**Kick-off: rail-guided mother and child transfer vehicle**

Makers of concrete blocks and panels move racks of green product between their lines and curing chambers. Forklifts shake the product and need a driver. We will offer a mother car that runs on floor rails past the lanes, with two lifting child cars that drive off it onto the lanes. Each set includes a 6 m length of track, two front lanes and one chamber lane. We plan 40 sets a year.

**The rack.** It weighs 3,000 kg laden and is up to 1,400 mm wide. Its four feet, 60 by 80 mm, stand at centres of 1,310 mm across the lane and 1,100 mm along it. Its flat underside is 125 mm above their soles.

**The plant**
- The front lanes are at 2,385 mm centres.
- Measured from the middle of the track, racks stand up to 3,200 mm into the chamber. Children park up to 2,500 mm out on the front lanes, where no racks are set down.
- The chamber door limits carried feet to 550 mm above the floor.
- The aisle allows the mother 2,900 mm along the track and 2,000 mm across it, over everything.
- The supply is 400 V three-phase. The air is damp and the floor gritty.

**Duty**
- Ten racks an hour, for eight hours without a break.
- Mother at least 40 m/min, child at least 25 m/min.
- A child may stay on a lane while the mother travels.
- No child may run off an end that has no rail beyond it.
- Two people must be able to lower and move a failed child by hand.
- ISO 3691-4 applies.

**Cost and mass.** Works cost aim is €70,000 a set before installation. The set must stay under 4 t, for one lorry with a crane.

**Making.** We are a general machinery builder with ordinary machining, sheet-metal and welding shops. Foundries, forges, moulders, extruders, platers, heat treaters, electronics assemblers and catalogue suppliers are within reach.

# The design

**What the wheels have to carry**

I allowed 600 kg for a child and 1,200 kg for the mother. As drawn, a child comes to about 730 kg, which adds up to 4 % to the loads below. With the allowance, a laden child is 3,600 kg or 35.3 kN, and the laden mother 4,800 kg or 47.1 kN.

The worst moment is the crossing. If the child's middle axle alone bears on the end of a deck rail, 855 mm from the mother's middle, the near floor rail at 740 takes 35.3 × 1,595 / 1,480 = 38 kN. With the mother's own weight that is 22 kN a wheel. The far rail keeps 5.9 − 2.7 = 3.2 kN, so the mother needs no hold-down.

**A low well, with the electrics over the wheels**

A flat deck above the mother's wheels is simpler to weld. But their flanges reach 362 mm, and the deck's underside would rise from 182 to at least that. The carried feet would be at 660 mm, over the door limit. So the child stands in a well 1,150 wide between two wheel housings. The deck is at 190 and its rails at 240, level with the lanes. Racks stand at 450 on the chamber's outer rails, and the child carries their feet at 480.

Cabinets beside the housings would make the mother 3,020 mm long before buffers and scanners. On top of the housings they add nothing and still leave 1,540 mm for the rack.

The deck is 8 mm plate on four 100 × 60 × 5 box beams. A solid 70 mm slab would weigh 1.06 t and take the set over 4 t.

**A child without a cable**

A trailing cable can't serve a child that stays on a lane while the mother leaves. Each child therefore has a 48 V, 100 Ah lithium iron phosphate battery, charged by induction in the well.

One rack takes about 22 s of driving at 1.73 kW and, lifted and lowered twice, 16 s of pumping at 1.2 kW, or 16 Wh. Ten racks and 240 W of controls use 0.40 kWh an hour, so eight hours take 3.2 kWh. Down to 30 % charge the battery gives 3.4 kWh.

**Three driven axles**

Two axles would put 8.8 kN on each child wheel; three put 5.9 kN. The lane's 60 × 60 × 6 box rail then sees about 117 MPa on its longest span, 1,180 mm.

The price is a rigid frame on three supports, where one axle may briefly carry everything. That is 17.7 kN a wheel and, with the chain at its peak pull, about 290 MPa at the sprocket keyseat of a 45 mm axle. I use quenched and tempered 42CrMo4 for it; its fatigue life at that notch is still to be worked out. Any axle may also be unloaded at a joint, so 12B chains drive all three. The gearmotor slides 8 mm and the end axles 16 mm to tighten them.

**Forces and speeds**

I take 2 % rolling resistance and 0.3 m/s² acceleration.

| | Needed | Given |
|---|---|---|
| Mother, 2.2 kW, 25:1, 250 mm wheels | 0.94 + 1.44 = 2.4 kN | 2.76 kN at 45 m/min |
| Child, 1.5 kW, 30:1, 200 mm wheels | 0.71 + 1.08 = 1.8 kN | 2.6 kN at 31 m/min |
| Lift, four 50 mm bores | 30.7 kN | 35.3 kN at 4.5 MPa |

One gearmotor drives a mother wheel on each rail through a line shaft, so the two can't run out of step. Half the laden weight at a friction of 0.12 gives 2.8 kN of grip, which is enough.

**Lifting 50 mm**

Four screw jacks would keep level by themselves, but need shafts and bevel boxes past the battery and chains. The cost aim decides for one bought power pack, a gear flow divider and four block cylinders. At 5 l/min the beams rise about 10 mm/s: 20 mm to meet the rack and 30 mm to clear its feet.

The two 145 × 35 beams only lie on the rams, so they can't be pulled down on a hand. Posts in short bronze bushes take the side loads. If a rack bears only on the beam ends, 300 mm beyond the rams, the stress is 7.4 kN × 300 / 29,600 mm³ = 75 MPa. Each cylinder has its own check valve, so a burst hose drops nothing.

**No rail, no way out**

Interlocks in software alone leave nothing in the child's path if they fail. Here a 20 mm pin runs from the mother into a 21 mm slot on the lane. Its 12 mm nose catches an error of 4.5 mm each way and draws the mother into line with its brake off. The same pin lowers a pawl in the deck and a flap at the lane's mouth. Drawn back, both stand in the way of a sprung slide under the child.

A laden child brings 3,600 × 0.52² / 2 = 490 J. The cushion takes 650 J in 120 mm and ends at 13 kN. Between the running rails, this bends the 100 × 80 mouth tie, weakened by its two holes, to 13 kN × 1,050 / 4 / 24,400 mm³ = 140 MPa.

If the drive still pulls its 2.6 kN, that adds 310 J, and 800 J is more than the cushion can take. So before release a switch on the slide must cut the drive's torque; how early in the stroke is still to be worked out for its peak pull.

**How forty sets a year are made**

- **Frames:** laser-cut S235 plate, 6 to 15 mm, MAG-welded. Press tools wouldn't pay back. Threads that must line up are cut after welding.
- **Lanes:** sawn box section, which serves the cost aim. The front lanes' outer rails carry no racks and have 3 mm walls.
- **Mother wheels, 160 a year:** sand-cast 42CrMo4, with hollows that need draft; the tread is hardened and the bore ground.
- **Axle boxes, 320 a year:** sand-cast ductile iron, milled on sole, seats and bores.
- **Child wheels:** plain discs turned from C45 billet, with no pattern to buy.
- **Shafts:** 42CrMo4. Plain ones are sawn from ground bar; stepped stubs are turned and ground.
- **Cabinets:** 2 mm DC01, cut, bent, welded and powder-coated, with louvres from the turret punch.

Sixteen pads under the mother's frame carry the axle boxes. They are faced in one set-up after welding, on a jobbing shop's portal mill. Spherical roller bearings take up the remaining tilt, and 18.5 mm holes for M16 bolts let each box shift 1.25 mm.

**Bought parts, cables and hoses**

Gearmotors, sealed bearings, cylinders, pump, battery, sensors and switchgear come from catalogues. The mother takes 400 V from an enclosed conductor rail, hung slot down against drips. Cables enter the cabinets through rubber gland plates, and lids close on foam. In the child, the rear looms are tied above the chains, and the hoses cross below them in floor clamps.

**Putting it together and getting at it**

1. Lay the track, and shim the lanes level with the deck rails.
2. Weld, machine and paint the frames.
3. Fit the mother's deck rails and locks, screw down the control plates, fit and wire their gear, and lower the cabinets over them.
4. Push bearings into boxes, press wheels and then boxes onto the stubs, and bolt these sets in from below.
5. Build the child's axles and lift them into their open slots. Fit the lift, then the gearmotor and chains.
6. Fit battery and control tray, then the belly plate, buffer and covers.

Screwed side covers open on the mother's wheels, and a hatch on its motor's terminals and brake.

**Check against the brief**

| Target | Verdict |
|---|---|
| 3,000 kg rack | The lift gives 35.3 kN for 30.7 kN; the child's bearings have no margin at rail joints, so heavier ones are needed, and are to be tested |
| Feet under 550 mm | Met: 480 |
| 3,200 and 2,500 mm reach | Met: buffers at 3,295 and 2,745 |
| 40 and 25 m/min | Met: 45 and 31 |
| 2,900 × 2,000 mm | Met: 2,530 × 1,710 over scanner, collector and rails |
| Ten racks an hour | Met on paper: about a minute of motion each, plus creeping |
| Eight hours on battery | 3.2 of 3.4 kWh; to be tested |
| Child stays while mother travels | Met: it has its own battery, and parks with its end plate at least 245 mm clear of the deck rails |
| No run-off | Not met if the drive keeps pulling: the slide's cushions are sized for full speed with the drive cut off; pawls, flaps and lane-end buffers are to be tested |
| Product not shaken | Not shown: starts are at 0.3 m/s², but the jolt at the rail joints is to be measured under a rack |
| Damp and grit | Sealed bearings and gaskets, but the cabinets' open louvres must get filters; to be tested |
| ISO 3691-4 | Scanners look 150 mm over the floor; stopping distances and performance levels are to be worked out, and the whole to be tested |
| Set under 4 t | About 3.5 t as drawn; to be weighed |
| €70,000 | Not costed; sawn lanes, plate frames and the single pump serve it |
| Failed child moved by hand | Partly missed |

On the last point, 27 strokes of a hand pump lower the lift, and an empty child should need about 150 N to push. But a rack can't be set down on a front lane, and pushing a laden child would take over 700 N. The breaker and pump are on the child's chamber end, and so is the brake handle for the way out of the chamber, so in the chamber someone must walk in to reach them. We must ask the buyer whether the racks leave room for that; if not, the breaker and pump must also work from the other end, and the brake by a line from a place out of the child's way.

To bring a laden child back onto the mother, where its rack can be set down, the set needs a hand-worked rope puller before release, sized for the steps at the rail joints, and points to hook it to. The brake handle must be held while the child rolls, and on the way back from a front lane a single one on the chamber end would lead. So there is a handle on each end, and only the one behind the rolling child is used. Anyone could switch a plain main switch back on, so the mother's takes a padlock. It is locked off before anyone goes up to a failed child, in the chamber or on a front lane, with the pin already home there if the child is to be moved; without its radio link, both children stop too.

Other tight spots are the child's flange bearings, which see 19 to 20 kN, chain pull included, against a static rating of about 20 kN when one axle carries all. That leaves nothing for shock, so a heavier series with the same bore must replace them, with new holes in the flanks and larger take-up plates. The mother's safety outputs draw 6.2 A through a 6.3 A fuse while a lock stalls, so the PLC stops a lock after 3 s; its stroke takes 2 s. The model still lacks the heavier bearings, the louvres' filters, the slide's torque-cutting switch, and the rope puller with its hooking points.

design.py (build123d, millimetres) builds the pieces and their assembly, and ends with product, the parts list, where each made piece names the folder of its shop programs. Part 1 of 5:

FILE: design.py
"""Rail-guided transfer vehicle: a mother car on floor rails, and two lifting child cars that drive off it onto lanes.

The mother runs along X, the children along Y. Each vehicle is symmetric about its upright axis,
so most pieces are placed once for the +X or +Y end and again after half a turn.
"""

import math
from collections import defaultdict
from functools import cache

from build123d import *


# ---- Standard parts
PITCH = {3: 0.5, 4: 0.7, 5: 0.8, 6: 1, 8: 1.25, 10: 1.5, 12: 1.75, 14: 2, 16: 2}
CLEAR = {3: 3.4, 4: 4.5, 5: 5.5, 6: 6.6, 8: 9, 10: 11, 12: 13.5, 14: 16, 16: 17.5}
CAP_HEAD = {3: (5.5, 2.5), 4: (7, 3), 5: (8.5, 4), 6: (10, 5), 8: (13, 6), 10: (16, 8), 12: (18, 10), 14: (21, 12)}  # ISO 4762: head, key
BUTTON_HEAD = {5: (9.5, 2.75, 3), 6: (10.5, 3.3, 4)}  # ISO 7380: head, height, key
HEXAGON = {6: (10, 5.2), 8: (13, 4), 10: (16, 6.4), 12: (18, 6), 16: (24, 10), 18: (24, 4), 22: (27, 6), 30: (36, 6)}  # nuts and bolt heads: across flats, height
SUNK_HEAD = 2.24  # ISO 10642, times the thread
CLINCH = {5: (6.4, 8.7, 2), 6: (8.7, 11, 4)}  # hole, body, height
KEY = {10: (8, 5, 3.3), 14: (9, 5.5, 3.8), 18: (11, 7, 4.4)}  # DIN 6885: height, depth in the shaft, depth in the hub
PANEL_HOLE, DEVICE_THREAD = 22.5, 22  # IEC 60947-5-1 panel devices
SENSOR_THREAD = 18  # M18 x 1 barrel sensors
PILOT = 3.3  # for 4.2 mm tapping screws
LEAD_IN, BAR_LEAD_IN = 1, 0.5
CENTRE_HOLE = 4  # deep, 60 degrees
CAST_STOCK, DRAFT, POCKET_DRAFT = 3, 1.5, 3  # sand castings
SHEET, SHEET_BEND = 2, 2.5  # cabinets, trays and hoods: thickness, inside radius
GASKET, GASKET_FREE = 2, 3  # foam under lids, panels and covers: squeezed and free

# ---- Track: one 6 m length of floor rail, two lanes in front and the chamber's lane behind
RAIL_Y = 740
RAIL_HEIGHT, RAIL_HEAD, RAIL_FOOT, RAIL_TOE = 80, 43, 80, 9  # GB/T 11264 light rail, 15 kg/m
RAIL_LENGTH, RAIL_X = 6000, -1200
BASE_PLATE, CLIP_Y, CLIP_HEIGHT, ANCHOR_HOLE = (100, 220, 12), 58, 19, 14
CLIP_HOLE = 12  # ISO 273 coarse for M10, so that the gauge can be set
CLIP_PITCH, CLIP_COUNT = 795, 8
RAIL_TOP = BASE_PLATE[2] + RAIL_HEIGHT
STOP_POST, STOP_WALL, STOP_HEIGHT, STOP_FOOT, STOP_ANCHOR, STOP_GAP = 100, 5, 300, (200, 200, 15), 18, 55
TRACK_BUFFER, BUFFER_PAD = 100, (70, 70, 20)  # 800 J each; the laden mother brings 675 J to each post at full speed
CONDUCTOR_X, CONDUCTOR_Y, CONDUCTOR_LENGTH = -2400, 130, 4400  # the collector has 259 left at each end when the buffers meet, and these are 170 long together
CONDUCTOR_SIZE, CONDUCTOR_TOP, CONDUCTOR_WALL, CONDUCTOR_SLOT = (50, 52), 100, 6, 10  # it hangs slot down, 48 clear of the floor
HANGER_T, HANGER_FOOT, HANGER_TOP, HANGER_SCREWS = 3, 50, 60, (-825, -275, 275, 825)
TARGET_TOP, SENSING_GAP = 70, 8  # lane targets and limit cams lie level under their switches, so the mother's side play doesn't change the gap
LIMIT_CAM, LIMIT_TRIP = 520, 150  # length; it trips this far past the outer lanes, 495 before the buffers meet
LANE_X = -2385  # the second lane
LANE_START, LANE_LENGTH, CHAMBER_LENGTH = 865, 2710, 3260
LANE_BOX, LANE_DEEP, LANE_WALL, RUN_WALL, KERB_WALL = 60, 80, 4, 6, 3  # box sections 60 x 60 and 60 x 80; the running rails have the thickest wall, the front lanes' outer rails the thinnest
LANE_TOP, RUN_X, RACK_X, POST_X = 240, 525, 655, 590
TIE_Z = LANE_TOP - LANE_BOX - LANE_DEEP / 2
TIE_LENGTH = 2 * RACK_X + LANE_BOX
MOUTH_Y, MOUTH_WIDTH, LANE_TIES, CHAMBER_TIES = 920, 100, (2100, 3200), (2000, 3050)  # a last tie closes each lane
# The chamber's rack rails lie on stands, level with the mother's housing tops, and take a row of racks. On the front lanes a child parks, or carries a rack through.
RACK_RAIL_TOP = LANE_TOP - LANE_BOX + LANE_DEEP  # of the front lanes
LANE_STATIONS, CHAMBER_STATIONS, MARK_HOLE = (1800, 2500), (1800, 3200), 12  # where a child's middle stops, with each mark sensor over a hole in the rail
TUBE_CAP_T = 3
LANE_FOOT, FOOT_ANCHOR, FOOT_SLOT = (120, 150, 10), 56, 30  # the anchors lie under the gap between the rails, in slots across the lane
CHOCK, CHOCK_X, CHOCK_BUFFER_Z, CHOCK_THREAD = (60, 60, 145), 420, 285, 24  # it stands over both walls of its tie; its buffer meets the child's end plate over the roller block
TARGET, TARGET_T = (50, 75, 90), 5  # width, reach, height

# ---- Stop flaps at the lanes' mouths and stop pawls in the deck. Both stand in the way of a child's buffer slide until that side's lock pin is home
PIVOT_PIN, PIVOT_HEAD, PIVOT_CLIP, PIVOT_PLAY = (16, 40), (25, 4), (12, 23, 1.3), 0.5  # clevis pin with a DIN 6799 clip
CATCH_T, CATCH_CREST, CATCH_FLAT, CHEEK_T, CHEEK_GAP = 15, 221, 20, 8, 1  # flaps and pawls stay 4 under a child's belly
FLAP_AT, FLAP_NOSE, FLAP_HEEL, FLAP_ARM, FLAP_SEAT = (948, 48), 1300, 24, 40, (60, 40, 10)  # along the lane and over the floor; the nose is 75 clear of a child at the first station
FLAP_FINGER, FLAP_HOLE, FLAP_HOLE_Z = (880, 132, 154), 40, 148  # the finger's tip, underside and top
FLAP_WEIGHT, FLAP_WEIGHT_AT = (400, 60, 50), (886, 43)
PAWL_X, PAWL_AT, PAWL_BOSS, PAWL_NOSE, PAWL_LEG = 55, (616, 98), 19, 470, 25  # the pawls rise with the child up to 30 off centre
PAWL_BACK, PAWL_SLOT_Y, PAWL_DWELL, PAWL_RAMP = 583, 446, 24, (24, 9, 120)  # a lock pin that misses its socket meets a tie within the dwell; the ramp's run, rise and radius
PAWL_RAIL, PAWL_RAIL_XS, PAWL_RAIL_GAP = 1295, (-2500, -1200), 5  # under the rear pawl's foot wherever no tie faces the rear lock
CROSS_PIN, CROSS_PIN_Y, CROSS_PIN_GRIP = (10, 90), 503, 0.03  # a hardened m6 dowel, which bears the actuator's stall, in a hole reamed this much under
FLAP_SWING, PAWL_SWING = 22.9, (-0.6, 13)  # degrees

# ---- Mother frame
LENGTH = 2280
DEPTH = 1700  # along the lanes
BOTTOM, DECK, HOUSING_TOP = 120, 190, 450
WELL_X = 575
SIDE_T, END_T, WALL_T, TOP_T = 12, 10, 6, 8
END_X, SIDE_Y = LENGTH / 2, DEPTH / 2
INSIDE_Y = SIDE_Y - SIDE_T
UNDER_TOP, UNDER_DECK = HOUSING_TOP - TOP_T, DECK - TOP_T
BEAM = (100, 60, 5)  # box sections under the deck
BEAM_Z = UNDER_DECK - BEAM[1] / 2
WEB_Y = 2 * RAIL_Y - SIDE_Y + SIDE_T / 2
BEAM_YS = (-WEB_Y, -210, 210, WEB_Y)
DECK_RAIL, DECK_RAIL_SCREWS = (60, LANE_TOP - DECK), (-760, -420, 0, 420, 760)
RAIL_GAP = 10  # between a deck rail and a lane's rail
DUCT_HOLE, DUCT_Y, DUCT_Z = 44, 110, 154  # cable ways under the deck
TOP_WINDOW, TOP_WINDOW_X, TOP_WINDOW_Y = (90, 460), 945, 300  # cable ways into the cabinets
GLAND_PLATE = (110, 1090, 5)  # closes both windows under a cabinet
# Where each cable passes a gland plate, and its diameter
CONSOLE_ENTRIES = {"supply": (-975, 130, 13), "motor": (-935, 400, 12), "brake": (-955, 448, 7), "encoder": (-915, 490, 6), "charger": (-965, 107, 10), "stop": (-960, -110, 5),
                   "horn": (-978, 480, 5), "near scanner": (-975, -200, 6), "far scanner": (-925, -102, 6), "limit": (-975, -140, 5),
                   **{f"{end} {lead}": (x, s * y, d) for end, s in (("front", -1), ("rear", 1))
                      for lead, (x, y, d) in {"lock": (-925, 126, 6), "lane": (-940, 118, 5), "dock": (-950, 94, 5), "barrier": (-925, 190, 5)}.items()}}
CHARGER_ENTRIES = {"charger": (925, 107, 10), "stop": (975, -110, 5), "rear coil": (920, 400, 10), "front coil": (950, -257, 10)}
FOOT_POCKET, FOOT_SEAT, FOOT_Y = (76, 100), (100, 124, 20), 550  # a rack's feet drop into the housing tops; each seat's M16 hole drains it and takes a lifting eye
HATCH, HATCH_AT, HATCH_OPENING, HATCH_SCREWS = (450, 280, 6), (400, 285), (400, 230), (426, 256)  # before the motor's terminal box, brake and encoder
SIDE_COVER, SIDE_COVER_SCREWS, HAND_HOLE = (288, HOUSING_TOP - BOTTOM), (250, 210), (190, 200)  # its screws, and the hand hole behind it and in each bulkhead
SIDE_COVER_AT = (END_X - SIDE_COVER[0] / 2, (BOTTOM + HOUSING_TOP) / 2)
BUFFER, BUFFER_Z, BUFFER_STUD = 70, 248, 18
REFLECTOR, REFLECTOR_XS = (145, 45, 1), (657, 927)
SCANNER_Y, SCANNER_Z, SCANNER_SCREW = -200, 175, 58  # they scan 150 over the floor, so they find the lying 200 mm test piece of ISO 3691-4
HORN_AT = (450, 350)
TOW_Y, TOW_WIDTH, TOW_T, TOW_Z = CONDUCTOR_Y - 65, 50, 5, 85
TOW_UPPER, TOW_LOWER = (145, 180), (35, 60)  # screws: heights on the end plate, distances from it
GLAND_THREAD, GLAND_Z = 20, 240

# ---- Mother wheels and drive
AXLE_X, WHEEL_D = 765, 250
AXLE_Z = RAIL_TOP + WHEEL_D / 2
FLANGE_D, FLANGE_BACK, FLANGE_ROOT, FLANGE_ANGLE, TREAD_END = 290, -46, -23, 12, 40  # along the axle from the rail's middle
HUB_D, HUB_LENGTH, RIM_BORE, WEB_FACES, WEB_FILLET = 110, 100, 190, {-1: 32, 1: 12}, 10
WHEEL_SEAT, PRESS, BEARING_GRIP = 60, 0.04, 0.02  # H7/p6 in the wheel, m6 in the bearings
WHEEL_KEY = (18, 80)
BEARING = (50, 90, 28)  # sealed spherical roller bearing BS2-2210-2RS
COLLAR_D, COLLAR_T = 66, 8
BOX_AT = HUB_LENGTH / 2 + COLLAR_T
BOX_R, BOX_T, BOX_FOOT, BOX_SPAN, BOX_BOLT, BOX_BOLT_AT = 83, 50, 25, 300, 125, 20
BOX_SEAT, BOX_SEAT_X, BOX_FILLET = BOTTOM - AXLE_Z, 104, 4
BOX_CLAMPS = [(-66, -106), (66, -106)]  # hold it down while it is bored
BOX_RELIEF, BOX_MOUTH = (76, 4), 62  # lip seal 45 x 62 x 8
ARCH_R = BOX_R + 2
CAP_T, CAP_BOSS, CAP_PRESS, CAP_THREAD = 12, (44, 4), 0.09, 8  # the hole in its middle takes a puller
PAD, PAD_STOCK = (60, 40, 28), 2  # all sixteen are faced and tapped in one set-up of the welded frame
BOX_HOLE, BOX_WASHER, BOX_FLOAT = 18.5, (17, 30, 3), 0.3  # M16 in coarse holes lets each box shift 1.25 to find its bearing, whose seat is 0.3 deeper than the ring
GEAR_SHIM = (30, 30, 2)  # peeled until the line shaft runs true to both stubs
SHAFT_D, SHAFT_KEY = 45, 14  # line shaft and child axles
LINE_SHAFT, STUB_END = 960, 485
COUPLING_KEY, COUPLING_KEY_Y, COUPLING, COUPLING_SCREW = 50, 32, (110, 125), 50
GEAR_KEY, GEAR_WIDTH, GEAR_SCREWS, SHAFT_SLOT = 100, 160, (120, 90), 76
GUARD, GUARD_TAB_Y, GUARD_SLOT, GUARD_SLOTS, GUARD_PITCH = (END_X - END_T + WALL_T - WELL_X, 1256), 400, (400, 8), 12, 40  # under the drive
GUARD_X = WELL_X + GUARD[0] / 2
MOTOR_OFFSET = (190, 53)  # outward and up from the axle
MOTOR_LENGTH, BRAKE_LENGTH, ENCODER_LENGTH = 270, 90, 50

# ---- Lane locks and lane switches
LOCK_D, LOCK_PLAY, LOCK_STROKE, LOCK_LENGTH, LOCK_NOSE = 20, 0.06, 60, 384, (12, 14)
LOCK_TIP = SIDE_Y - 2
LOCK_HOLE, LOCK_SOCKET, LOCK_DOWEL, DOWEL_LENGTH = 25, (12, 28), (6, 14), 18
SOCKET, SOCKET_PLAY = (60, 40, 6), 1
GUIDE, GUIDE_Y, GUIDE_SCREWS = (80, 52, 60), 802, (56, 36)
ACTUATOR_Y, ACTUATOR_LENGTH, ACTUATOR_SCREWS = 460, 190, (100, 130)
SWITCH_X, SWITCH_LENGTH, DOCK_Z, DOCK_GAP = 250, 57, 400, 6
SWITCH_TAB, SWITCH_TAB_Z, SWITCH_TAIL = (50, 46, 8), 132, 11
SWITCH_Y, LIMIT_AT = INSIDE_Y - SWITCH_TAB[1] / 2, (-400, BEAM_YS[1] + (BEAM[0] + SWITCH_TAB[1]) / 2)
BARRIER_Y, BARRIER_MIRROR, WEB_HOLE, WEB_HOLE_X = 815, (40, 40, 1), 30, 680  # a light barrier across each end of the well

# ---- Cabinets, from their inner bottom corner
CABINET_X, CABINET_HEIGHT, ROOF, KNEE = 770, 450, 235, 230
CABINET_WIDTH = END_X - CABINET_X
CABINET_FLANGE, CABINET_SEAM = 35, ROOF - 30
CABINET_SCREWS = [(u, y) for u in (22, CABINET_WIDTH - 22) for y in (-540, 60, 540)]
LOUVRE, LOUVRE_COLUMNS, LOUVRE_PITCH, LOUVRE_ROWS, LOUVRE_MIDDLE = (70, 16, 7), (93, 203), 27, 9, 221
LID, LID_OPENING, LID_SCREWS = (1580, 232), (1500, 170), [(u, v) for u in (-750, 0, 750) for v in (-102, 102)]
PANEL, PANEL_OPENING, PANEL_AT, PANEL_SCREWS = (770, 140), (700, 96), (400, 148), (736, 100)
HOOD_TOP, HOOD_FLANGE, HOOD_REACH, HOOD_LIP, HOOD_ROLL = 40, 26, 38, (14, 24), 25
HOOD_SCREWS, HOOD_SCREW_Z = (-750, -250, 250, 750), 56
SCREEN, SCREEN_CUTOUT, SCREEN_SCREWS, SCREEN_U = (230, 146), (192, 128), (212, 110), -220
STOP_U, SELECTOR_U, RESET_U = 380, 240, 170
LID_STUDS = [(-375, 102), (375, 102)]  # the lid hangs on them while its screws are out
ISOLATOR_AT = (60, -790)  # on the fixed roof, so that the lid carries 24 V only
TOWER_AT, TOWER_D, TOWER_THREAD, TOWER_BASE, TOWER_TIER, TOWER_CAP = (42, 150), 50, 30, 115, 55, 25
AERIALS_AT, AERIAL_LENGTH, AERIAL_D, AERIAL_TILT = ((130, -650), (130, -740)), 150, 14, 25

# ---- Switchgear. On a plate u runs along the DIN rail, v across it and w off the plate
DIN = (35, 7.5, 1)  # EN 60715 top-hat rail
CONTROL_X, CONTROL_PLATE, CONTROL_FOOT, CONTROL_LIP = 817, (1400, 370), 55, 20
CONTROL_SCREWS, CONTROL_SCREW_W = (-600, -200, 200, 600), 34
DIN_LENGTH, DIN_SCREWS, DIN_V = 540, (-250, 0, 250), 200
DEVICES = {"Terminal strip": (110, 50, 45), "Breaker": (54, 80, 70), "Contactor": (45, 80, 85), "Power supply": (63, 124, 110), "Safety relay": (45, 100, 88),
           "PLC": (130, 90, 78), "Radio": (36, 100, 82), "Fuse block": (54, 80, 70), "DC contactor": (45, 80, 85), "Precharge relay": (18, 80, 70), "Converter": (40, 100, 85)}
CONSOLE_GEAR = {"Terminal strip": -190, "Breaker": -100, "Contactor": -45, "Power supply": 20, "Safety relay": 76, "PLC": 165, "Radio": 250}
CHARGER_GEAR = {"Terminal strip": -190, "Breaker": -100}
INVERTER, INVERTER_U = (110, 190, 150), -400
CHARGER, CHARGER_U = (300, 190, 120), 460
EAR = 10  # screws stand this far outside a drive's case
BOARD, BOARD_SCREWS, BOARD_U, STANDOFF = (100, 70, 1.6), (92, 62), 400, (4.2, 10)
BOARD_INLET, BOARD_OUTLETS, BOARD_ROW = -25, (-24, -8, 8, 24), 29  # terminals: 24 V in, and four fused outlets
EARTH_AT, SHELL_EARTH, LID_EARTH, LUG = (1075, -120), (-760, 200), -600, (22, 5, 1)  # lug: reach, barrel, thickness
COIL, COIL_SCREW, COIL_Z, LEAD_HOLE = (200, 100), 112, 345, 22
SENDER_T, RECEIVER_T = 13, 62

# ---- Child body, from the middle of its underside
CHILD_Z, CHILD_WIDTH = 225, 940
CHILD_LENGTH = 1400  # along the lane
SECOND_CHILD_Y = -2500
CHILD_X, CHILD_Y = CHILD_WIDTH / 2, CHILD_LENGTH / 2
SHOULDER_Z, CROWN_X, CROWN_Z, CORNER = 278, 300, 313, (75, 47)
FLANK_T, SHOULDER_T, FACE_T, FLOOR_T, COVER_T = 15, 12, 6, 12, 3
FLANK_X, FACE_Y = CHILD_X - FLANK_T, CHILD_Y - FACE_T
UNDER_SHOULDER, FLOOR_Z = SHOULDER_Z - SHOULDER_T, COVER_T + FLOOR_T
RISER_BOTTOM, RISER_X = 190, CROWN_X - FACE_T
RISER_HOLE, RISER_HOLE_Y, LOOM_Z = 30, 330, 240  # cable ways
LOOM_BAR, LOOM_BAR_YS = (88, 20, 6), (40, 280, 520)  # the rear leads are tied to these, over the chain
FLOOR_SPAN, FLOOR_NOTCH, SPROCKET_NOTCH = (50, 450), (65, 22), (84, 128)
FLOOR_WINDOW, FLOOR_WINDOW_X = (200, 220), 290  # beside the battery
BELLY_SCREWS = [(x, y) for x in (-425, -135, 135, 425) for y in (110, 400)]
BELLY_TAB = (56, 50)  # turned up into each axle slot as a finger guard
BAR, BAR_SCREWS, BAR_EYE_X = (50, 10), (520, 26), 225  # the M12 holes take lifting eyes
BAR_YS = (-FACE_Y + BAR[0] / 2, 0, FACE_Y - BAR[0] / 2)
HANDLE_X, HANDLE_Y = 235, 590
DEVICE_X, DEVICE_Z, DEVICE_PITCH = 37, 198, 54
DEVICE_XS = [DEVICE_X + DEVICE_PITCH * k for k in range(-2, 3)]
SLOT, SLOT_X, SLOT_Z, SLOT_SCREW = (25, 85), 384, 148, 54
WINDOW_AT, WINDOW_OPENING, PANE = (-218, 221), 96, (124, 146, 5)
LEDGE, LEDGE_SCREWS, LEDGE_BRACKET = (140, 18, 10), (90, 128), (15, 22, 10)
FACE_SCREWS = [(-297, 66), (230, 66)]
GAUGE_SCREW = 58
POCKET_AT, POCKET, POCKET_AERIAL, POCKET_TILT = (-100, 53), (200, 72, 36), (-78, -4), 10
NAME_PLATE, NAME_PLATE_AT, NUMBER_PLATE, NUMBER_PLATE_AT = (270, 60, 1), (39, 258), (180, 60, 1), (25, 135)
MARK_Y, MARK_Z, MARK_REACH, MARK_WIDTH, MARK_T, MARK_SCREW, MARK_GLAND = 665, 213, RUN_X - CHILD_X, 46, 3, (12, 30), (610, 245)
# On the rear end plate, clear of a rack, is all that rescues a dead child: battery breaker, charging socket, brake release and lowering pump
BREAKER_AT, BREAKER, BREAKER_SCREW, BREAKER_SLOT = (-185, 245), (70, 64, 50), 42, (30, 34)
SOCKET_AT, RELEASE_AT, PUMP_AT, PUMP, PUMP_SCREW = (-125, DEVICE_Z), (-200, 150), (-311, 95), (50, 60, 56), 34
FRONT_RELEASE_AT = (260, 172)  # a second brake handle, so that whoever holds the brake off can stay behind the rolling child

# ---- Two-way buffer under each child
# A flap or pawl stops the slide, whose middle rib squeezes a cushion against its anchor. The laden child brings 500 J at full speed; a cushion takes 650 J in 120, ending at 13 kN.
SLIDE, SLIDE_SIDE, SLIDE_RIB, SLIDE_STROKE = (210, 850, 20), 15, 30, 120
CUSHION = (170, 200, 20)  # as fitted; it is 205 long when free
ANCHOR, ANCHOR_SCREW_XS, ANCHOR_THREAD = (CUSHION[0], 40, 25), (-72, -25, 25, 72), 12
ANCHOR_Y, PAN_Z, PAN_SIDE = SLIDE_RIB / 2 + CUSHION[1] + ANCHOR[1] / 2, COVER_T - ANCHOR[2], 20

# ---- Child wheels and drive
CHILD_WHEEL, CHILD_WHEEL_X, WHEEL_RECESS = (200, 65), 490, (70, 10)
CHILD_AXLE_Z = LANE_TOP + CHILD_WHEEL[0] / 2 - CHILD_Z
CHAIN_PITCH, TEETH, ROLLER_D, TOOTH_T = 19.05, 18, 12.07, 11  # ISO 606 12B-1
PITCH_R = CHAIN_PITCH / 2 / math.sin(math.pi / TEETH)
AXLE_LINKS, FRONT_LINKS = 27, 19  # centre distances in chain pitches
AXLE_PITCH = AXLE_LINKS * CHAIN_PITCH
AXLE_YS = (-AXLE_PITCH, 0, AXLE_PITCH)
DOCK_Y = AXLE_PITCH + 65  # each dock switch looks 10 inside the outer edge of an end wheel, so both see steel only within 10 of centre
WHEEL_FLOAT = 0.5  # the retainer seats on the axle, so its screw loads no bearing
AXLE_END = CHILD_WHEEL_X + CHILD_WHEEL[1] - WHEEL_RECESS[1] + WHEEL_FLOAT
AXLE_KEY, AXLE_KEY_X, SPROCKET_KEY, SPROCKET_KEY_X = 45, 517, 70, -252
RETAINER = (62, 9)
UCF, UCF_BOLTS, UCF_FLANGE, UCF_RING = 137, 105, 18, (3, 52)  # UCF209 four-bolt flange bearing
SLEEVE_D, AXLE_SLOT = 56, 60
OUTER_CHAIN_X, MIDDLE_CHAIN_X, SPROCKET_HUB, SPROCKET_SCREW = -280, -245, (75, 26.5), 17
# The gearmotor slides forward to tighten the middle chain, then each end axle outward for its own. One link out gives 9.5 back
MOTOR_TAKE_UP, AXLE_TAKE_UP, TAKE_UP_SLOT, TAKE_UP_T = 8, 16, 14.5, 12
DRIVE_X, DRIVE_Y = -215, -AXLE_PITCH + FRONT_LINKS * CHAIN_PITCH
DRIVE_SHAFT, DRIVE_KEY, DRIVE_FOOT = (35, 74), (10, 63), 19
DRIVE_LENGTHS, DRIVE_SCREWS = (170, 200, 65, 45), [(x, y) for x in (25, 145) for y in (-84, 84)]  # gear, motor, brake, encoder
BRAKE_LEVER = (45, -75, 56)  # where the release cable pulls, on the brake
CHAIN_PLATE = 15
ROLLER, ROLLER_X, ROLLER_STUD, ROLLER_SHANK = (52, 24), 467, 20, (24, 17)  # KR 52 cam follower, 2 mm off the rail's inner face; plain and threaded length
BLOCK, BLOCK_Z = (95, 60, 60), 2
BLOCK_X, ROLLER_Y = CHILD_X - CORNER[0], FACE_Y - BLOCK[1] / 2

# ---- Child lift
LIFT_X, LIFT_BEAM, LIFT_GAP = 375, (145, 35), 17  # lowered, the beams stand 3 above the cover handles
LIFT_Z = SHOULDER_Z + LIFT_GAP
STROKE, PAYLOAD = 50, 3000  # mm and kg; the beams rise 20 to meet a rack and lift its feet 30 clear
CYLINDER_Y, CYLINDER, CYLINDER_SCREWS, BORE, ROD_D = 400, (80, 125), 58, 50, 28
# The posts only take side loads, in short loose bushes: these let them lean 35 mrad and shift 0.55, where a laden beam asks 5 mrad and 0.45
POST_Y, POST_D, POST_PLAY, POST_THREAD, BUSH_BORE = 612, 40, 0.12, 24, 41
HOUSING_FLANGE, HOUSING_D, HOUSING_LENGTH, HOUSING_PCD, BUSH, WIPER_T = 104, 62, 40, 86, (48, 30), 5
HOUSING_LIP, HOUSING_FLOAT = 11, 2  # each housing finds its post before it is tightened
BUSH_Z = HOUSING_LIP - BUSH[1] - WIPER_T - 1
LIFT_TIE, LIFT_TIE_Z = (786, 30, 15), 52
LIFT_SWITCH_X, LIFT_SWITCH_SCREW = 150, 24
PACK_AT, PACK_SCREWS, PACK_AXIS, PACK_R = (20, -352), (50, 150), 72, 62
DIVIDER, DIVIDER_SCREW, RAISE_PORTS, LOWER_PORTS, CYLINDER_PORT = (200, 50, 50), 25, (60, 85), (12, 36), 14
FILLER_X, FILLER_CAP, FILLER_NOTCH = 245, 34, 46  # the filler rises through a notch in the control tray
HOSE_D, HOSE_Y, HOSE_PITCH, HOSE_CLAMP, HOSE_CLAMP_SCREW = 8, -293, 10, (56, 60, 18), 38  # the hoses cross under the chain in a clamp on the floor

# ---- Child electrics
BATTERY, BATTERY_AT, BATTERY_SCREWS, BATTERY_FOOT = (480, 320, 250), (40, 250), (400, 350), 8
POLE_XS, POLE_Z, POLE_REACH = (125, 165), 210, 18
TRAY, TRAY_Y, TRAY_Z, TRAY_LIP = (580, 400), -420, 212, 16
TAB, TAB_YS, TAB_REACH = (40, 40, 6), (-580, -280), 22
TAB_SCREW_X = RISER_X - TAB_REACH
TRAY_GEAR = {"Fuse block": 243, "DC contactor": 192, "Precharge relay": 160, "Converter": 130, "Safety relay": 86, "PLC": -4, "Radio": -92, "Terminal strip": -170}
TRAY_DIN_V, TRAY_ROW_V = -80, 110
SERVO, SERVO_U, TRAY_BOARD_U = (190, 100, 55), 140, -110


# ---- Features
def block(x, y, z, mode=Mode.ADD):
    """A box between two limits on each axis; a single number is a size about the middle."""
    x, y, z = [v if isinstance(v, tuple) else (-v / 2, v / 2) for v in (x, y, z)]
    with Locations((sum(x) / 2, sum(y) / 2, sum(z) / 2)):
        Box(x[1] - x[0], y[1] - y[0], z[1] - z[0], mode=mode)


def rod(d, start, end, mode=Mode.ADD):
    way = Vector(end) - Vector(start)
    with Locations(Plane(start, z_dir=way)):
        Cylinder(d / 2, way.length, align=(Align.CENTER, Align.CENTER, Align.MIN), mode=mode)


def bore(d, start, end):
    rod(d, start, end, Mode.SUBTRACT)


def holes(d, points):
    """Round holes in the sketch that is open."""
    with Locations(*points):
        Circle(d / 2, mode=Mode.SUBTRACT)


def grid(size, about=(0, 0)):
    """The four corners of a hole pattern."""
    return [(about[0] + i * size[0] / 2, about[1] + j * size[1] / 2) for i in (-1, 1) for j in (-1, 1)]


def ring(pcd, count, about=(0, 0)):
    return [(about[0] + pcd / 2 * math.cos(math.tau * k / count), about[1] + pcd / 2 * math.sin(math.tau * k / count)) for k in range(count)]


def mirrored(points):
    """A closed outline from its right half."""
    return [*points, *[(-x, y) for x, y in reversed(points)]]


def half_section(*points):
    """The (radius, z) outline of a turned piece."""
    with BuildSketch(Plane.XZ) as section:
        Polygon(*points, align=None)
    return section.sketch


def tube_section(inside, outside, z0, z1, edge=LEAD_IN):
    r, big = inside / 2, outside / 2
    return half_section((r + edge, z0), (big - edge, z0), (big, z0 + edge), (big, z1 - edge), (big - edge, z1), (r + edge, z1), (r, z1 - edge), (r, z0 + edge))


def bent_section(points, t, radius):
    """The (x, z) section of a bent strip. The points follow one face, and the metal lies to their left; the inside radius may be given for each bend."""
    points, radii = [Vector(p) for p in points], radius if isinstance(radius, tuple) else [radius] * len(points)
    ways = [(b - a).normalized() for a, b in zip(points, points[1:])]
    left = [Vector(-w.Y, w.X) for w in ways]
    other = [p + (a + b) * (t / (1 + a.dot(b))) for p, a, b in zip(points, [left[0], *left], [*left, left[-1]])]
    with BuildSketch(Plane.XZ) as section:
        Polygon(*points, *reversed(other), align=None)
        for near, far, a, b, inner in zip(points[1:], other[1:], ways, ways[1:], radii):
            for corner, r in zip((far, near) if a.cross(b).Z > 0 else (near, far), (inner, inner + t)):
                fillet(section.sketch_local.vertices().sort_by_distance(corner)[0], r)
    return section.sketch


def arch(radius, drop):
    """A round-topped opening about the origin, open downward."""
    with BuildSketch() as outline:
        Circle(radius)
        Rectangle(2 * radius, drop, align=(Align.CENTER, Align.MAX))
    return outline.sketch


def keyseat(shaft, width, length, z):
    """Cuts a DIN 6885 A keyseat on the +X side of a shaft along Z."""
    extrude(Plane((shaft / 2 - KEY[width][1], 0, z), x_dir=(0, 0, 1), z_dir=(1, 0, 0)) * slot(length, width), amount=shaft, mode=Mode.SUBTRACT)


def keyway(shaft, width, z):
    block((0, shaft / 2 + KEY[width][2]), width, z, Mode.SUBTRACT)


def slot(length, width):
    with BuildSketch() as outline:
        SlotOverall(length, width)
    return outline.sketch


def hexagon(flats, z):
    with BuildSketch(Plane.XY.offset(z)) as outline:
        RegularPolygon(flats / 2, 6, major_radius=False)
    return outline.sketch


def blind_thread(d, depth, mouth, way):
    """A blind tapped hole up or down Z, drilled three pitches deeper than its thread."""
    core, deep = (d - PITCH[d]) / 2, depth + 3 * PITCH[d]
    section = half_section((0, 0), (d / 2, 0), (d / 2, way * depth), (core, way * depth), (core, way * deep), (0, way * (deep + 0.6 * core)))
    revolve(Pos(mouth) * section, Axis(mouth, (0, 0, 1)), mode=Mode.SUBTRACT)


def sunk_holes(d, points, z):
    with Locations(*[(x, y, z) for x, y in points]):
        CounterSinkHole(CLEAR[d] / 2, SUNK_HEAD * d / 2, counter_sink_angle=90)


def box_section(width, height, wall, length):
    """A length of cold-formed box section along Z, about its middle."""
    with BuildPart() as piece:
        with BuildSketch():
            RectangleRounded(width, height, 2 * wall)
            RectangleRounded(width - 2 * wall, height - 2 * wall, wall, mode=Mode.SUBTRACT)
        extrude(amount=length / 2, both=True)
    return piece.part


def plate(size, d=0, points=(), corner=0):
    """A rectangular plate on z = 0, with holes of one size."""
    with BuildPart() as piece:
        with BuildSketch():
            RectangleRounded(*size[:2], corner) if corner else Rectangle(*size[:2])
            if points:
                holes(d, points)
        extrude(amount=size[2])
    return piece.part


# ---- Track
def make_base_plate():
    with BuildPart() as piece:
        with BuildSketch():
            RectangleRounded(*BASE_PLATE[:2], 5)
            holes(10, [(0, -CLIP_Y), (0, CLIP_Y)])
            holes(ANCHOR_HOLE, grid((56, 180)))
        extrude(amount=BASE_PLATE[2])
    return piece.part


def make_stop_foot():
    return plate(STOP_FOOT, STOP_ANCHOR, grid((150, 150)), 5)


def make_stop_post():
    return box_section(STOP_POST, STOP_POST, STOP_WALL, STOP_HEIGHT)


def marks(length, stations):
    """Where the mark holes lie along a running rail, from its middle."""
    return sorted(y + s * MARK_Y - LANE_START - length / 2 for y in stations for s in (-1, 1))


def make_lane_rail(length=LANE_LENGTH, stations=LANE_STATIONS):
    """The wheels bear over its webs, on both sides of the mark holes. These go right through, so that grit and water fall out."""
    with BuildPart() as piece:
        add(box_section(LANE_BOX, LANE_BOX, RUN_WALL, length))
        for z in marks(length, stations):
            bore(MARK_HOLE, (0, -LANE_BOX, z), (0, LANE_BOX, z))
    return piece.part


def make_rack_rail():
    return box_section(LANE_BOX, LANE_DEEP, KERB_WALL, LANE_LENGTH)


def make_chamber_rail():
    return make_lane_rail(CHAMBER_LENGTH, CHAMBER_STATIONS)


def make_chamber_rack_rail():
    return box_section(LANE_BOX, LANE_DEEP, LANE_WALL, CHAMBER_LENGTH)


def make_lane_tie():
    return box_section(LANE_BOX, LANE_DEEP, LANE_WALL, TIE_LENGTH)


def make_mouth_tie():
    """It takes the flap's 13 kN at 140 MPa."""
    with BuildPart() as piece:
        add(box_section(MOUTH_WIDTH, LANE_DEEP, LANE_WALL, TIE_LENGTH))
        bore(LOCK_HOLE, (-MOUTH_WIDTH, BEAM_Z - TIE_Z, 0), (0, BEAM_Z - TIE_Z, 0))  # clears the lock pin
        bore(FLAP_HOLE, (0, FLAP_HOLE_Z - TIE_Z, 0), (MOUTH_WIDTH, FLAP_HOLE_Z - TIE_Z, 0))  # and the flap's finger
    return piece.part


def make_link_tie():
    return box_section(LANE_BOX, LANE_DEEP, KERB_WALL, -LANE_X - TIE_LENGTH - 2 * TUBE_CAP_T)


def tube_cap(width, height, wall):
    """It reaches to the middle of the wall, which leaves a corner for the weld."""
    return plate((width - wall, height - wall, TUBE_CAP_T), corner=1.5 * wall)


def make_rail_cap():
    return tube_cap(LANE_BOX, LANE_BOX, RUN_WALL)


def make_tie_cap():
    return tube_cap(LANE_BOX, LANE_DEEP, LANE_WALL)


def make_mouth_cap():
    return tube_cap(MOUTH_WIDTH, LANE_DEEP, LANE_WALL)


def make_post_cap():
    return tube_cap(STOP_POST, STOP_POST, STOP_WALL)


def make_lane_post():
    return box_section(LANE_BOX, LANE_BOX, LANE_WALL, TIE_Z - LANE_DEEP / 2 - LANE_FOOT[2])


TIE_TOP, TIE_BOTTOM = TIE_Z + LANE_DEEP / 2, TIE_Z - LANE_DEEP / 2
TIE_FRONT, TIE_BACK = MOUTH_Y - MOUTH_WIDTH / 2, MOUTH_Y + MOUTH_WIDTH / 2
STAND_LENGTH = HOUSING_TOP - LANE_DEEP - TIE_TOP


def make_rack_stand():
    return box_section(LANE_BOX, LANE_BOX, LANE_WALL, STAND_LENGTH)


def make_lock_socket():
    """Its upright slot locates the pin along the track only. It is welded on in the jig that holds the lane's rails."""
    with BuildPart() as piece:
        with BuildSketch():
            RectangleRounded(*SOCKET[:2], 3)
            SlotOverall(LOCK_HOLE, LOCK_D + SOCKET_PLAY, rotation=90, mode=Mode.SUBTRACT)
        extrude(amount=SOCKET[2])
    return piece.part


def make_lane_foot():
    """The lane is shimmed level with the deck rails, shifted in its slots until they are in line, and grouted."""
    with BuildPart() as piece:
        with BuildSketch():
            RectangleRounded(*LANE_FOOT[:2], 5)
            with Locations((0, -FOOT_ANCHOR), (0, FOOT_ANCHOR)):
                SlotOverall(FOOT_SLOT, ANCHOR_HOLE, mode=Mode.SUBTRACT)
        extrude(amount=LANE_FOOT[2])
    return piece.part


def make_lane_chock():
    mouth = Vector(0, -CHOCK[1] / 2, CHOCK_BUFFER_Z - TIE_TOP)
    with BuildPart() as piece:
        block(*CHOCK[:2], (0, CHOCK[2]))
        bore(12 - PITCH[12], mouth, mouth + (0, CHOCK[1], 0))
        bore(12, mouth, mouth + (0, CHOCK_THREAD, 0))
    return piece.part


def make_buffer_pad():
    return plate(BUFFER_PAD, 12, [(0, 0)])


def make_lane_target():
    """It hangs from the mouth tie and reaches under the mother's side."""
    with BuildPart() as piece:
        extrude(bent_section([(0, TARGET[2]), (0, 0), (TARGET[1], 0)], TARGET_T, 1.2 * TARGET_T), amount=TARGET[0] / 2, both=True)
    return piece.part


def floor_bracket(length, height, anchors, screws=()):
    """A Z section along Y. Its foot lies toward +X, and its top, at that height, is centred on x = 0."""
    web = HANGER_TOP / 2
    with BuildPart() as piece:
        extrude(bent_section([(-web, height - HANGER_T), (web, height - HANGER_T), (web, 0), (web + HANGER_FOOT, 0)], HANGER_T, HANGER_T), amount=length / 2, both=True)
        for y in anchors:
            bore(CLEAR[10], (web + 0.6 * HANGER_FOOT, y, 0), (web + 0.6 * HANGER_FOOT, y, HANGER_T))
        for y in screws:
            bore(CLEAR[6], (0, y, height), (0, y, height - HANGER_T))
    return piece.part


def make_conductor_hanger():
    """It carries the conductor rail and is its roof against drips and boots."""
    return floor_bracket(CONDUCTOR_LENGTH / 2, CONDUCTOR_TOP + HANGER_T, HANGER_SCREWS, HANGER_SCREWS)


def make_limit_cam():
    return floor_bracket(LIMIT_CAM, TARGET_TOP, (-0.4 * LIMIT_CAM, 0.4 * LIMIT_CAM))


def make_pawl_rail():
    """If the rear lock runs out into open air, the pawl's foot lands on it and the pawl stays in the child's way."""
    return floor_bracket(PAWL_RAIL, TARGET_TOP, (-0.4 * PAWL_RAIL, 0, 0.4 * PAWL_RAIL))


# ---- Stops: each plate is drawn about its pivot, with x outward along the lane and y up
def from_pivot(pivot, points):
    return [(y - pivot[0], z - pivot[1]) for y, z in points]


def make_stop_flap():
    """Its weight holds it against the seat on the mouth tie, where a child's push only seats it harder. The lock pin pushes the finger and tips the nose under the child's buffer."""
    tip, under, top = FLAP_FINGER
    toe, sole, heel, instep = FLAP_WEIGHT_AT[0] + FLAP_WEIGHT[1] / 2, FLAP_AT[1] - FLAP_HEEL, FLAP_AT[0] + FLAP_HEEL, FLAP_AT[1] + FLAP_HEEL - 4
    with BuildPart() as piece:
        with BuildSketch():
            Polygon(*from_pivot(FLAP_AT, [(toe, sole), (heel, sole), (TIE_BACK + FLAP_ARM, instep), (TIE_BACK + FLAP_ARM, under), (FLAP_NOSE, CATCH_CREST - 25), (FLAP_NOSE, CATCH_CREST),
                                          (FLAP_NOSE - CATCH_FLAT, CATCH_CREST), (TIE_BACK, TIE_TOP + FLAP_SEAT[2]), (TIE_BACK, top), (tip, top), (tip, under), (TIE_BACK, under + 6),
                                          (TIE_BACK, instep), (toe, instep)]), align=None)
            holes(PIVOT_PIN[0] + PIVOT_PLAY, [(0, 0)])
        extrude(amount=CATCH_T)
    return piece.part


def make_flap_weight():
    return plate(FLAP_WEIGHT)


def make_flap_seat():
    """It leads the flap's push into the tie's top wall, edge on."""
    return plate(FLAP_SEAT)


def make_flap_cheek():
    low, high, front, back = FLAP_AT[1] - FLAP_HEEL, TIE_TOP - 2 * LANE_WALL, FLAP_AT[0] - 18, TIE_BACK + 18
    with BuildPart() as piece:
        with BuildSketch():
            Polygon(*from_pivot(FLAP_AT, [(front, low), (TIE_BACK, low), (back, TIE_BOTTOM - 20), (back, high), (TIE_BACK, high), (TIE_BACK, TIE_BOTTOM), (front, TIE_BOTTOM)]), align=None)
            holes(PIVOT_PIN[0] + PIVOT_PLAY, [(0, 0)])
        extrude(amount=CHEEK_T)
    return piece.part


def make_stop_pawl():
    """Its upper arm lies on the lock's cross pin: a dwell, then a ramp that lets it down as the lock goes home. A child's push seats its back on the end of the deck's slot."""
    leg, foot, dwell, knee = PAWL_NOSE + PAWL_LEG, TARGET_TOP + PAWL_RAIL_GAP, BEAM_Z + CROSS_PIN[0] / 2, CROSS_PIN_Y + PAWL_DWELL
    low, high, ramp = PAWL_AT[1] - PAWL_LEG / 2, PAWL_AT[1] + PAWL_LEG / 2, (knee + PAWL_RAMP[0], dwell + PAWL_RAMP[1])
    with BuildPart() as piece:
        with BuildSketch() as outline:
            Polygon(*from_pivot(PAWL_AT, [(PAWL_NOSE, foot), (leg, foot), (PAWL_AT[0], low), (PAWL_AT[0], high), (leg, high), (leg, dwell), (knee, dwell), ramp, (PAWL_BACK, ramp[1]),
                                          (PAWL_BACK, DECK + 8), (PAWL_NOSE + CATCH_FLAT, CATCH_CREST), (PAWL_NOSE, CATCH_CREST)]), align=None)
            for corner, radius in zip(from_pivot(PAWL_AT, [(leg, high), (leg, dwell), ramp]), (6, 6, PAWL_RAMP[2])):
                fillet(outline.vertices().sort_by_distance(corner)[0], radius)
            Circle(PAWL_BOSS)
            holes(PIVOT_PIN[0] + PIVOT_PLAY, [(0, 0)])
        extrude(amount=CATCH_T)
    return piece.part


def make_pawl_cheek():
    """It wraps under the cross beam. The cross pin runs in its slot, which keeps the lock pin from turning."""
    front, beam, under = CROSS_PIN_Y - 20, WEB_Y - BEAM[0] / 2, BEAM_Z - BEAM[1] / 2
    back, low = PAWL_AT[0] + PAWL_BOSS + 3, PAWL_AT[1] - PAWL_BOSS - 3
    with BuildPart() as piece:
        with BuildSketch():
            Polygon(*from_pivot(PAWL_AT, [(front, UNDER_DECK), (front, BEAM_Z - 18), (beam, low), (back, low), (back, under), (beam, under), (beam, UNDER_DECK)]), align=None)
            with Locations(*from_pivot(PAWL_AT, [(CROSS_PIN_Y + LOCK_STROKE / 2, BEAM_Z)])):
                SlotCenterToCenter(LOCK_STROKE + 2, CROSS_PIN[0] + 1, mode=Mode.SUBTRACT)
            holes(PIVOT_PIN[0] + PIVOT_PLAY, [(0, 0)])
        extrude(amount=CHEEK_T)
    return piece.part


# ---- Mother frame: plates are drawn in the vehicle's own lengths and heights
SIDE_COVER_PLACES = [(s * SIDE_COVER_AT[0], SIDE_COVER_AT[1]) for s in (-1, 1)]


def hand_holes(*points):
    with Locations(*points):
        RectangleRounded(*HAND_HOLE, 30, mode=Mode.SUBTRACT)


def make_side_plate():
    ledge = RUN_X + DECK_RAIL[0] / 2 + 1
    with BuildPart() as piece:
        with BuildSketch():
            Polygon(*mirrored([(END_X, BOTTOM), (END_X, HOUSING_TOP), (WELL_X, HOUSING_TOP), (WELL_X, LANE_TOP - 2), (ledge, LANE_TOP - 2), (ledge, DECK)]), align=None)
            with Locations((-AXLE_X, AXLE_Z), (AXLE_X, AXLE_Z)):
                add(arch(ARCH_R, AXLE_Z), mode=Mode.SUBTRACT)
            holes(LOCK_HOLE, [(0, BEAM_Z)])
            hand_holes(*SIDE_COVER_PLACES)
            holes(5, [screw for place in SIDE_COVER_PLACES for screw in grid(SIDE_COVER_SCREWS, place)])
        extrude(amount=SIDE_T)
    return piece.part


def make_side_cover():
    """It opens on a wheel and on its buffer's nut."""
    return plate((*SIDE_COVER, SHEET), CLEAR[5], grid(SIDE_COVER_SCREWS), 3)


def wall_outline(x0, x1):
    with BuildSketch() as outline:
        Polygon((x0, BOTTOM), (x1, BOTTOM), (x1, UNDER_TOP), (x0, UNDER_TOP), align=None)
    return outline.sketch


def case_holes(u, v):
    holes(6, [(u + s * SCANNER_SCREW, v) for s in (-1, 1)])
    holes(LEAD_HOLE, [(u, v)])


def hatch_screws(u=0, v=0):
    return [*grid(HATCH_SCREWS, (u, v)), *[(u, v + s * HATCH_SCREWS[1] / 2) for s in (-1, 1)]]


def make_end_plate(supply=False):
    with BuildPart() as piece:
        with BuildSketch():
            add(wall_outline(-INSIDE_Y, INSIDE_Y))
            holes(12, [(-RAIL_Y, BUFFER_Z), (RAIL_Y, BUFFER_Z)])
            if supply:
                holes(8, [(-TOW_Y, z) for z in TOW_UPPER])
                holes(GLAND_THREAD, [(-TOW_Y, GLAND_Z)])
                holes(6, hatch_screws(-HATCH_AT[0], HATCH_AT[1]))
                with Locations((-HATCH_AT[0], HATCH_AT[1])):
                    RectangleRounded(*HATCH_OPENING, 30, mode=Mode.SUBTRACT)
            case_holes(-SCANNER_Y if supply else SCANNER_Y, SCANNER_Z)
        extrude(amount=END_T)
    return piece.part


def make_drive_hatch():
    with BuildPart() as piece:
        with BuildSketch():
            RectangleRounded(*HATCH[:2], 8)
            holes(CLEAR[6], hatch_screws())
            case_holes(HATCH_AT[0] - HORN_AT[0], HORN_AT[1] - HATCH_AT[1])
        extrude(amount=HATCH[2])
    return piece.part


def make_supply_end_plate():
    return make_end_plate(supply=True)


def make_well_wall(coils=False):
    with BuildPart() as piece:
        with BuildSketch():
            add(wall_outline(-INSIDE_Y, INSIDE_Y))
            holes(DUCT_HOLE, [(-DUCT_Y, DUCT_Z), (DUCT_Y, DUCT_Z)])
            if coils:
                holes(6, [(s * AXLE_PITCH / 2 + k * COIL_SCREW, COIL_Z) for s in (-1, 1) for k in (-1, 1)])
                holes(LEAD_HOLE, [(s * AXLE_PITCH / 2, COIL_Z) for s in (-1, 1)])
            holes(SENSOR_THREAD, [(s * (DOCK_Y if coils else BARRIER_Y), DOCK_Z) for s in (-1, 1)])
        extrude(amount=WALL_T)
    return piece.part

def make_coil_wall():
    return make_well_wall(coils=True)


def make_wheel_web():
    with BuildPart() as piece:
        with BuildSketch():
            add(wall_outline(WELL_X + WALL_T, END_X - END_T))
            with Locations((AXLE_X, AXLE_Z)):
                add(arch(ARCH_R, AXLE_Z), mode=Mode.SUBTRACT)
            holes(WEB_HOLE, [(WEB_HOLE_X, DOCK_Z)])
        extrude(amount=SIDE_T)
    return piece.part


def make_bulkhead():
    with BuildPart() as piece:
        with BuildSketch():
            add(wall_outline(WELL_X + WALL_T, END_X - END_T))
            with Locations((AXLE_X, AXLE_Z)):
                add(arch(SHAFT_SLOT / 2, AXLE_Z), mode=Mode.SUBTRACT)
            hand_holes(SIDE_COVER_AT)
            holes(CLEAR[12], grid(GEAR_SCREWS, (AXLE_X, AXLE_Z)))
        extrude(amount=SIDE_T)
    return piece.part


def make_housing_top():
    with BuildPart() as piece:
        with BuildSketch():
            with Locations(((WELL_X + END_X) / 2, 0)):
                Rectangle(END_X - WELL_X, 2 * INSIDE_Y)
            with Locations((TOP_WINDOW_X, -TOP_WINDOW_Y), (TOP_WINDOW_X, TOP_WINDOW_Y)):
                RectangleRounded(*TOP_WINDOW, 20, mode=Mode.SUBTRACT)
            with Locations((RACK_X, -FOOT_Y), (RACK_X, FOOT_Y)):
                RectangleRounded(*FOOT_POCKET, 4, mode=Mode.SUBTRACT)
            holes(CLEAR[6], [(CABINET_X + u, y) for u, y in CABINET_SCREWS])
            holes(6, [EARTH_AT, *[(CONTROL_X + CONTROL_SCREW_W, y) for y in CONTROL_SCREWS]])
        extrude(amount=TOP_T)
    return piece.part


def make_foot_seat():
    return plate(FOOT_SEAT, 16, [(0, 0)], 5)


def make_switch_tab():
    return plate(SWITCH_TAB, SENSOR_THREAD, [(0, 0)])


def gland_plate(entries):
    """A rubber floor that closes round each cable."""
    with BuildPart() as piece:
        with BuildSketch():
            RectangleRounded(*GLAND_PLATE[:2], 10)
            for x, y, d in entries.values():
                holes(d, [(x - math.copysign(TOP_WINDOW_X, x), y)])
        extrude(amount=GLAND_PLATE[2])
    return piece.part


def make_console_gland_plate():
    return gland_plate(CONSOLE_ENTRIES)


def make_charger_gland_plate():
    return gland_plate(CHARGER_ENTRIES)


def lock_screws():
    """Where the screws of the +Y lock's guide and actuator go into the deck."""
    return grid(GUIDE_SCREWS, (0, GUIDE_Y)), grid(ACTUATOR_SCREWS, (0, ACTUATOR_Y - ACTUATOR_LENGTH / 2))


def make_deck():
    with BuildPart() as piece:
        with BuildSketch():
            Rectangle(2 * WELL_X, 2 * INSIDE_Y)
            holes(CLEAR[12], [(s * RUN_X, y) for s in (-1, 1) for y in DECK_RAIL_SCREWS])
            holes(8, [(x, s * y) for s in (-1, 1) for pattern in lock_screws() for x, y in pattern])
            with Locations(*[(s * PAWL_X, s * (PAWL_SLOT_Y + PAWL_BACK + CHEEK_GAP) / 2) for s in (-1, 1)]):
                Rectangle(CATCH_T + 2 * CHEEK_GAP, PAWL_BACK + CHEEK_GAP - PAWL_SLOT_Y, mode=Mode.SUBTRACT)
        extrude(amount=TOP_T)
    return piece.part


def make_cross_beam():
    with BuildPart() as piece:
        add(box_section(*BEAM, 2 * WELL_X))
        for z in (-SWITCH_X, 0, SWITCH_X):
            bore(LOCK_HOLE, (-BEAM[0], 0, z), (BEAM[0], 0, z))
    return piece.part


def make_box_pad():
    return plate(PAD, 16, [(0, 0)])


def make_deck_rail():
    with BuildPart() as piece:
        block(DECK_RAIL[0], 2 * (LANE_START - RAIL_GAP), (0, DECK_RAIL[1]))
        for y in DECK_RAIL_SCREWS:
            blind_thread(12, POST_THREAD, (0, y, 0), 1)
    return piece.part


GUARD_SCREWS = (GUARD[0] - 2 * (WALL_T + TAB_REACH), 2 * GUARD_TAB_Y)


def make_drive_guard():
    """Its slots let the motor's air through, but no finger."""
    with BuildPart() as piece:
        with BuildSketch():
            RectangleRounded(*GUARD, 5)
            holes(CLEAR[6], grid(GUARD_SCREWS))
            with Locations(*[(0, (k + 2) * GUARD_PITCH) for k in range(GUARD_SLOTS)]):
                SlotOverall(*GUARD_SLOT, mode=Mode.SUBTRACT)
        extrude(amount=SHEET)
    return piece.part


def make_tow_arm():
    with BuildPart() as piece:
        extrude(bent_section([(0, TOW_UPPER[1] - TOW_Z + 18), (0, 0), (TOW_LOWER[1] + 16, 0)], TOW_T, 1.2 * TOW_T), amount=TOW_WIDTH / 2, both=True)
        for z in TOW_UPPER:
            bore(CLEAR[8], (0, 0, z - TOW_Z), (TOW_T, 0, z - TOW_Z))
        for x in TOW_LOWER:
            bore(CLEAR[8], (x, 0, 0), (x, 0, TOW_T))
    return piece.part


# ---- Mother wheels: z runs outward along the axle from the middle of the rail
def wheel_outline():
    """The turned faces of the mother's wheel, from the inner end of its bore round to the outer."""
    bore_r, hub, end, tread, tip = WHEEL_SEAT / 2, HUB_D / 2 + 5, HUB_LENGTH / 2, WHEEL_D / 2, FLANGE_D / 2
    lean = (tip - tread) * math.tan(math.radians(FLANGE_ANGLE))
    return [(bore_r, LEAD_IN - end), (bore_r + LEAD_IN, -end), (hub, -end), (hub, FLANGE_BACK), (tip - 3, FLANGE_BACK), (tip, FLANGE_BACK + 3),
            (tip, FLANGE_ROOT - lean - 3), (tip - 3, FLANGE_ROOT - 0.85 * lean), (tread + 2, FLANGE_ROOT - 0.1 * lean), (tread, FLANGE_ROOT + 2),
            (tread, TREAD_END - 3), (tread - 3, TREAD_END), (hub, TREAD_END), (hub, end), (bore_r + LEAD_IN, end), (bore_r, end - LEAD_IN)]


def wheel_recess(side):
    """The cast hollow between hub and rim."""
    floor, mouth = WEB_FACES[side], HUB_LENGTH / 2 + 2 * CAST_STOCK
    draft = (mouth - floor) * math.tan(math.radians(POCKET_DRAFT))
    with BuildSketch(Plane.XZ) as recess:
        Polygon(*[(r, side * z) for r, z in ((HUB_D / 2 + draft, floor), (RIM_BORE / 2 - draft, floor), (RIM_BORE / 2, mouth), (HUB_D / 2, mouth))][::side], align=None)
        fillet([v for v in recess.sketch_local.vertices() if abs(v.Y) < mouth - 1], WEB_FILLET)
    return recess.sketch


def make_mother_wheel():
    with BuildPart() as piece:
        revolve(half_section(*wheel_outline()), Axis.Z)
        for side in (-1, 1):
            revolve(wheel_recess(side), Axis.Z, mode=Mode.SUBTRACT)
        keyway(WHEEL_SEAT, WHEEL_KEY[0], HUB_LENGTH)
    return piece.part


def stub_outline(driven):
    seat, wheel, collar, end = (BEARING[0] + BEARING_GRIP) / 2, (WHEEL_SEAT + PRESS) / 2, COLLAR_D / 2, BOX_AT + BEARING[2]
    tail = [(0, STUB_END - RAIL_Y), (SHAFT_D / 2 - LEAD_IN, STUB_END - RAIL_Y), (SHAFT_D / 2, STUB_END - RAIL_Y + LEAD_IN), (SHAFT_D / 2, -end)] if driven else [(0, -end)]
    return [*tail, (seat - LEAD_IN, -end), (seat, LEAD_IN - end), (seat, -BOX_AT), (collar, -BOX_AT), (collar, -HUB_LENGTH / 2), (wheel, -HUB_LENGTH / 2),
            (wheel, HUB_LENGTH / 2 - 1.5 * LEAD_IN), (wheel - LEAD_IN, HUB_LENGTH / 2 - 0.5), (seat, HUB_LENGTH / 2 - 0.5), (seat, end - LEAD_IN), (seat - LEAD_IN, end), (0, end)]


def make_idle_stub(driven=False):
    with BuildPart() as piece:
        revolve(half_section(*stub_outline(driven)), Axis.Z)
        for end, way in ((piece.part.bounding_box().min.Z, 1), (BOX_AT + BEARING[2], -1)):
            revolve(half_section((0, end), (CENTRE_HOLE * math.tan(math.radians(30)), end), (0, end + way * CENTRE_HOLE)), Axis.Z, mode=Mode.SUBTRACT)
        keyseat(WHEEL_SEAT, *WHEEL_KEY, 0)
        if driven:
            keyseat(SHAFT_D, SHAFT_KEY, COUPLING_KEY, STUB_END - RAIL_Y + COUPLING_KEY_Y)
    return piece.part


def make_drive_stub():
    return make_idle_stub(driven=True)


def make_wheel_spacer():
    with BuildPart() as piece:
        revolve(tube_section(BEARING[0] + 0.5, COLLAR_D, 0, COLLAR_T, 0.5), Axis.Z)
    return piece.part


def box_casting():
    """An axle box as cast: a round top over two feet, parted across its middle, with stock on its sole and seats."""
    sole, valley, seat = BOX_SEAT - BOX_FOOT - CAST_STOCK, BOX_SEAT - 2 * BOX_FILLET, BOX_SEAT + CAST_STOCK
    with BuildPart() as casting:
        with BuildSketch(Plane.XY.offset(BOX_T / 2)) as outline:
            Polygon(*mirrored([(BOX_SPAN / 2, sole), (BOX_SPAN / 2, seat), (BOX_SEAT_X, seat), (BOX_SEAT_X, valley), (BOX_R, valley), (BOX_R, 0)]), align=None)
            Circle(BOX_R)
            fillet(outline.sketch_local.vertices().filter_by_position(Axis.Y, valley - 1, valley + 1), BOX_FILLET)
        extrude(amount=BOX_T / 2, both=True, taper=DRAFT)
    return casting.part


def make_axle_box():
    seat, shoulder = BEARING[2] + BOX_FLOAT, BEARING[2] + BOX_RELIEF[1]
    with BuildPart() as piece:
        add(box_casting())
        block(2 * BOX_SPAN, (-BOX_SPAN, BOX_SEAT - BOX_FOOT), (0, BOX_T), Mode.SUBTRACT)
        for x in ((-BOX_SPAN, 1 - BOX_SEAT_X), (BOX_SEAT_X - 1, BOX_SPAN)):
            block(x, (BOX_SEAT, 0), (0, BOX_T), Mode.SUBTRACT)
        revolve(half_section((0, 0), (BEARING[1] / 2 + LEAD_IN, 0), (BEARING[1] / 2, LEAD_IN), (BEARING[1] / 2, seat), (BOX_RELIEF[0] / 2, seat), (BOX_RELIEF[0] / 2, shoulder),
                             (BOX_MOUTH / 2, shoulder), (BOX_MOUTH / 2, BOX_T - LEAD_IN), (BOX_MOUTH / 2 + LEAD_IN, BOX_T), (0, BOX_T)), Axis.Z, mode=Mode.SUBTRACT)
        for x in (-BOX_BOLT, BOX_BOLT):
            bore(BOX_HOLE, (x, BOX_SEAT, BOX_BOLT_AT), (x, BOX_SEAT - BOX_FOOT, BOX_BOLT_AT))
        for x, y in BOX_CLAMPS:
            bore(CLEAR[6], (x, y, 0), (x, y, BOX_T))
    return piece.part


def cap_outline():
    plug, boss = (BOX_MOUTH + CAP_PRESS) / 2, CAP_BOSS[0] / 2
    return [(0, -CAP_T), (plug - LEAD_IN, -CAP_T), (plug, LEAD_IN - CAP_T), (plug, 0), (plug + 2, 0), (plug + 2, 1.5), (boss, 1.5), (boss, CAP_BOSS[1] - LEAD_IN), (boss - LEAD_IN, CAP_BOSS[1]), (0, CAP_BOSS[1])]
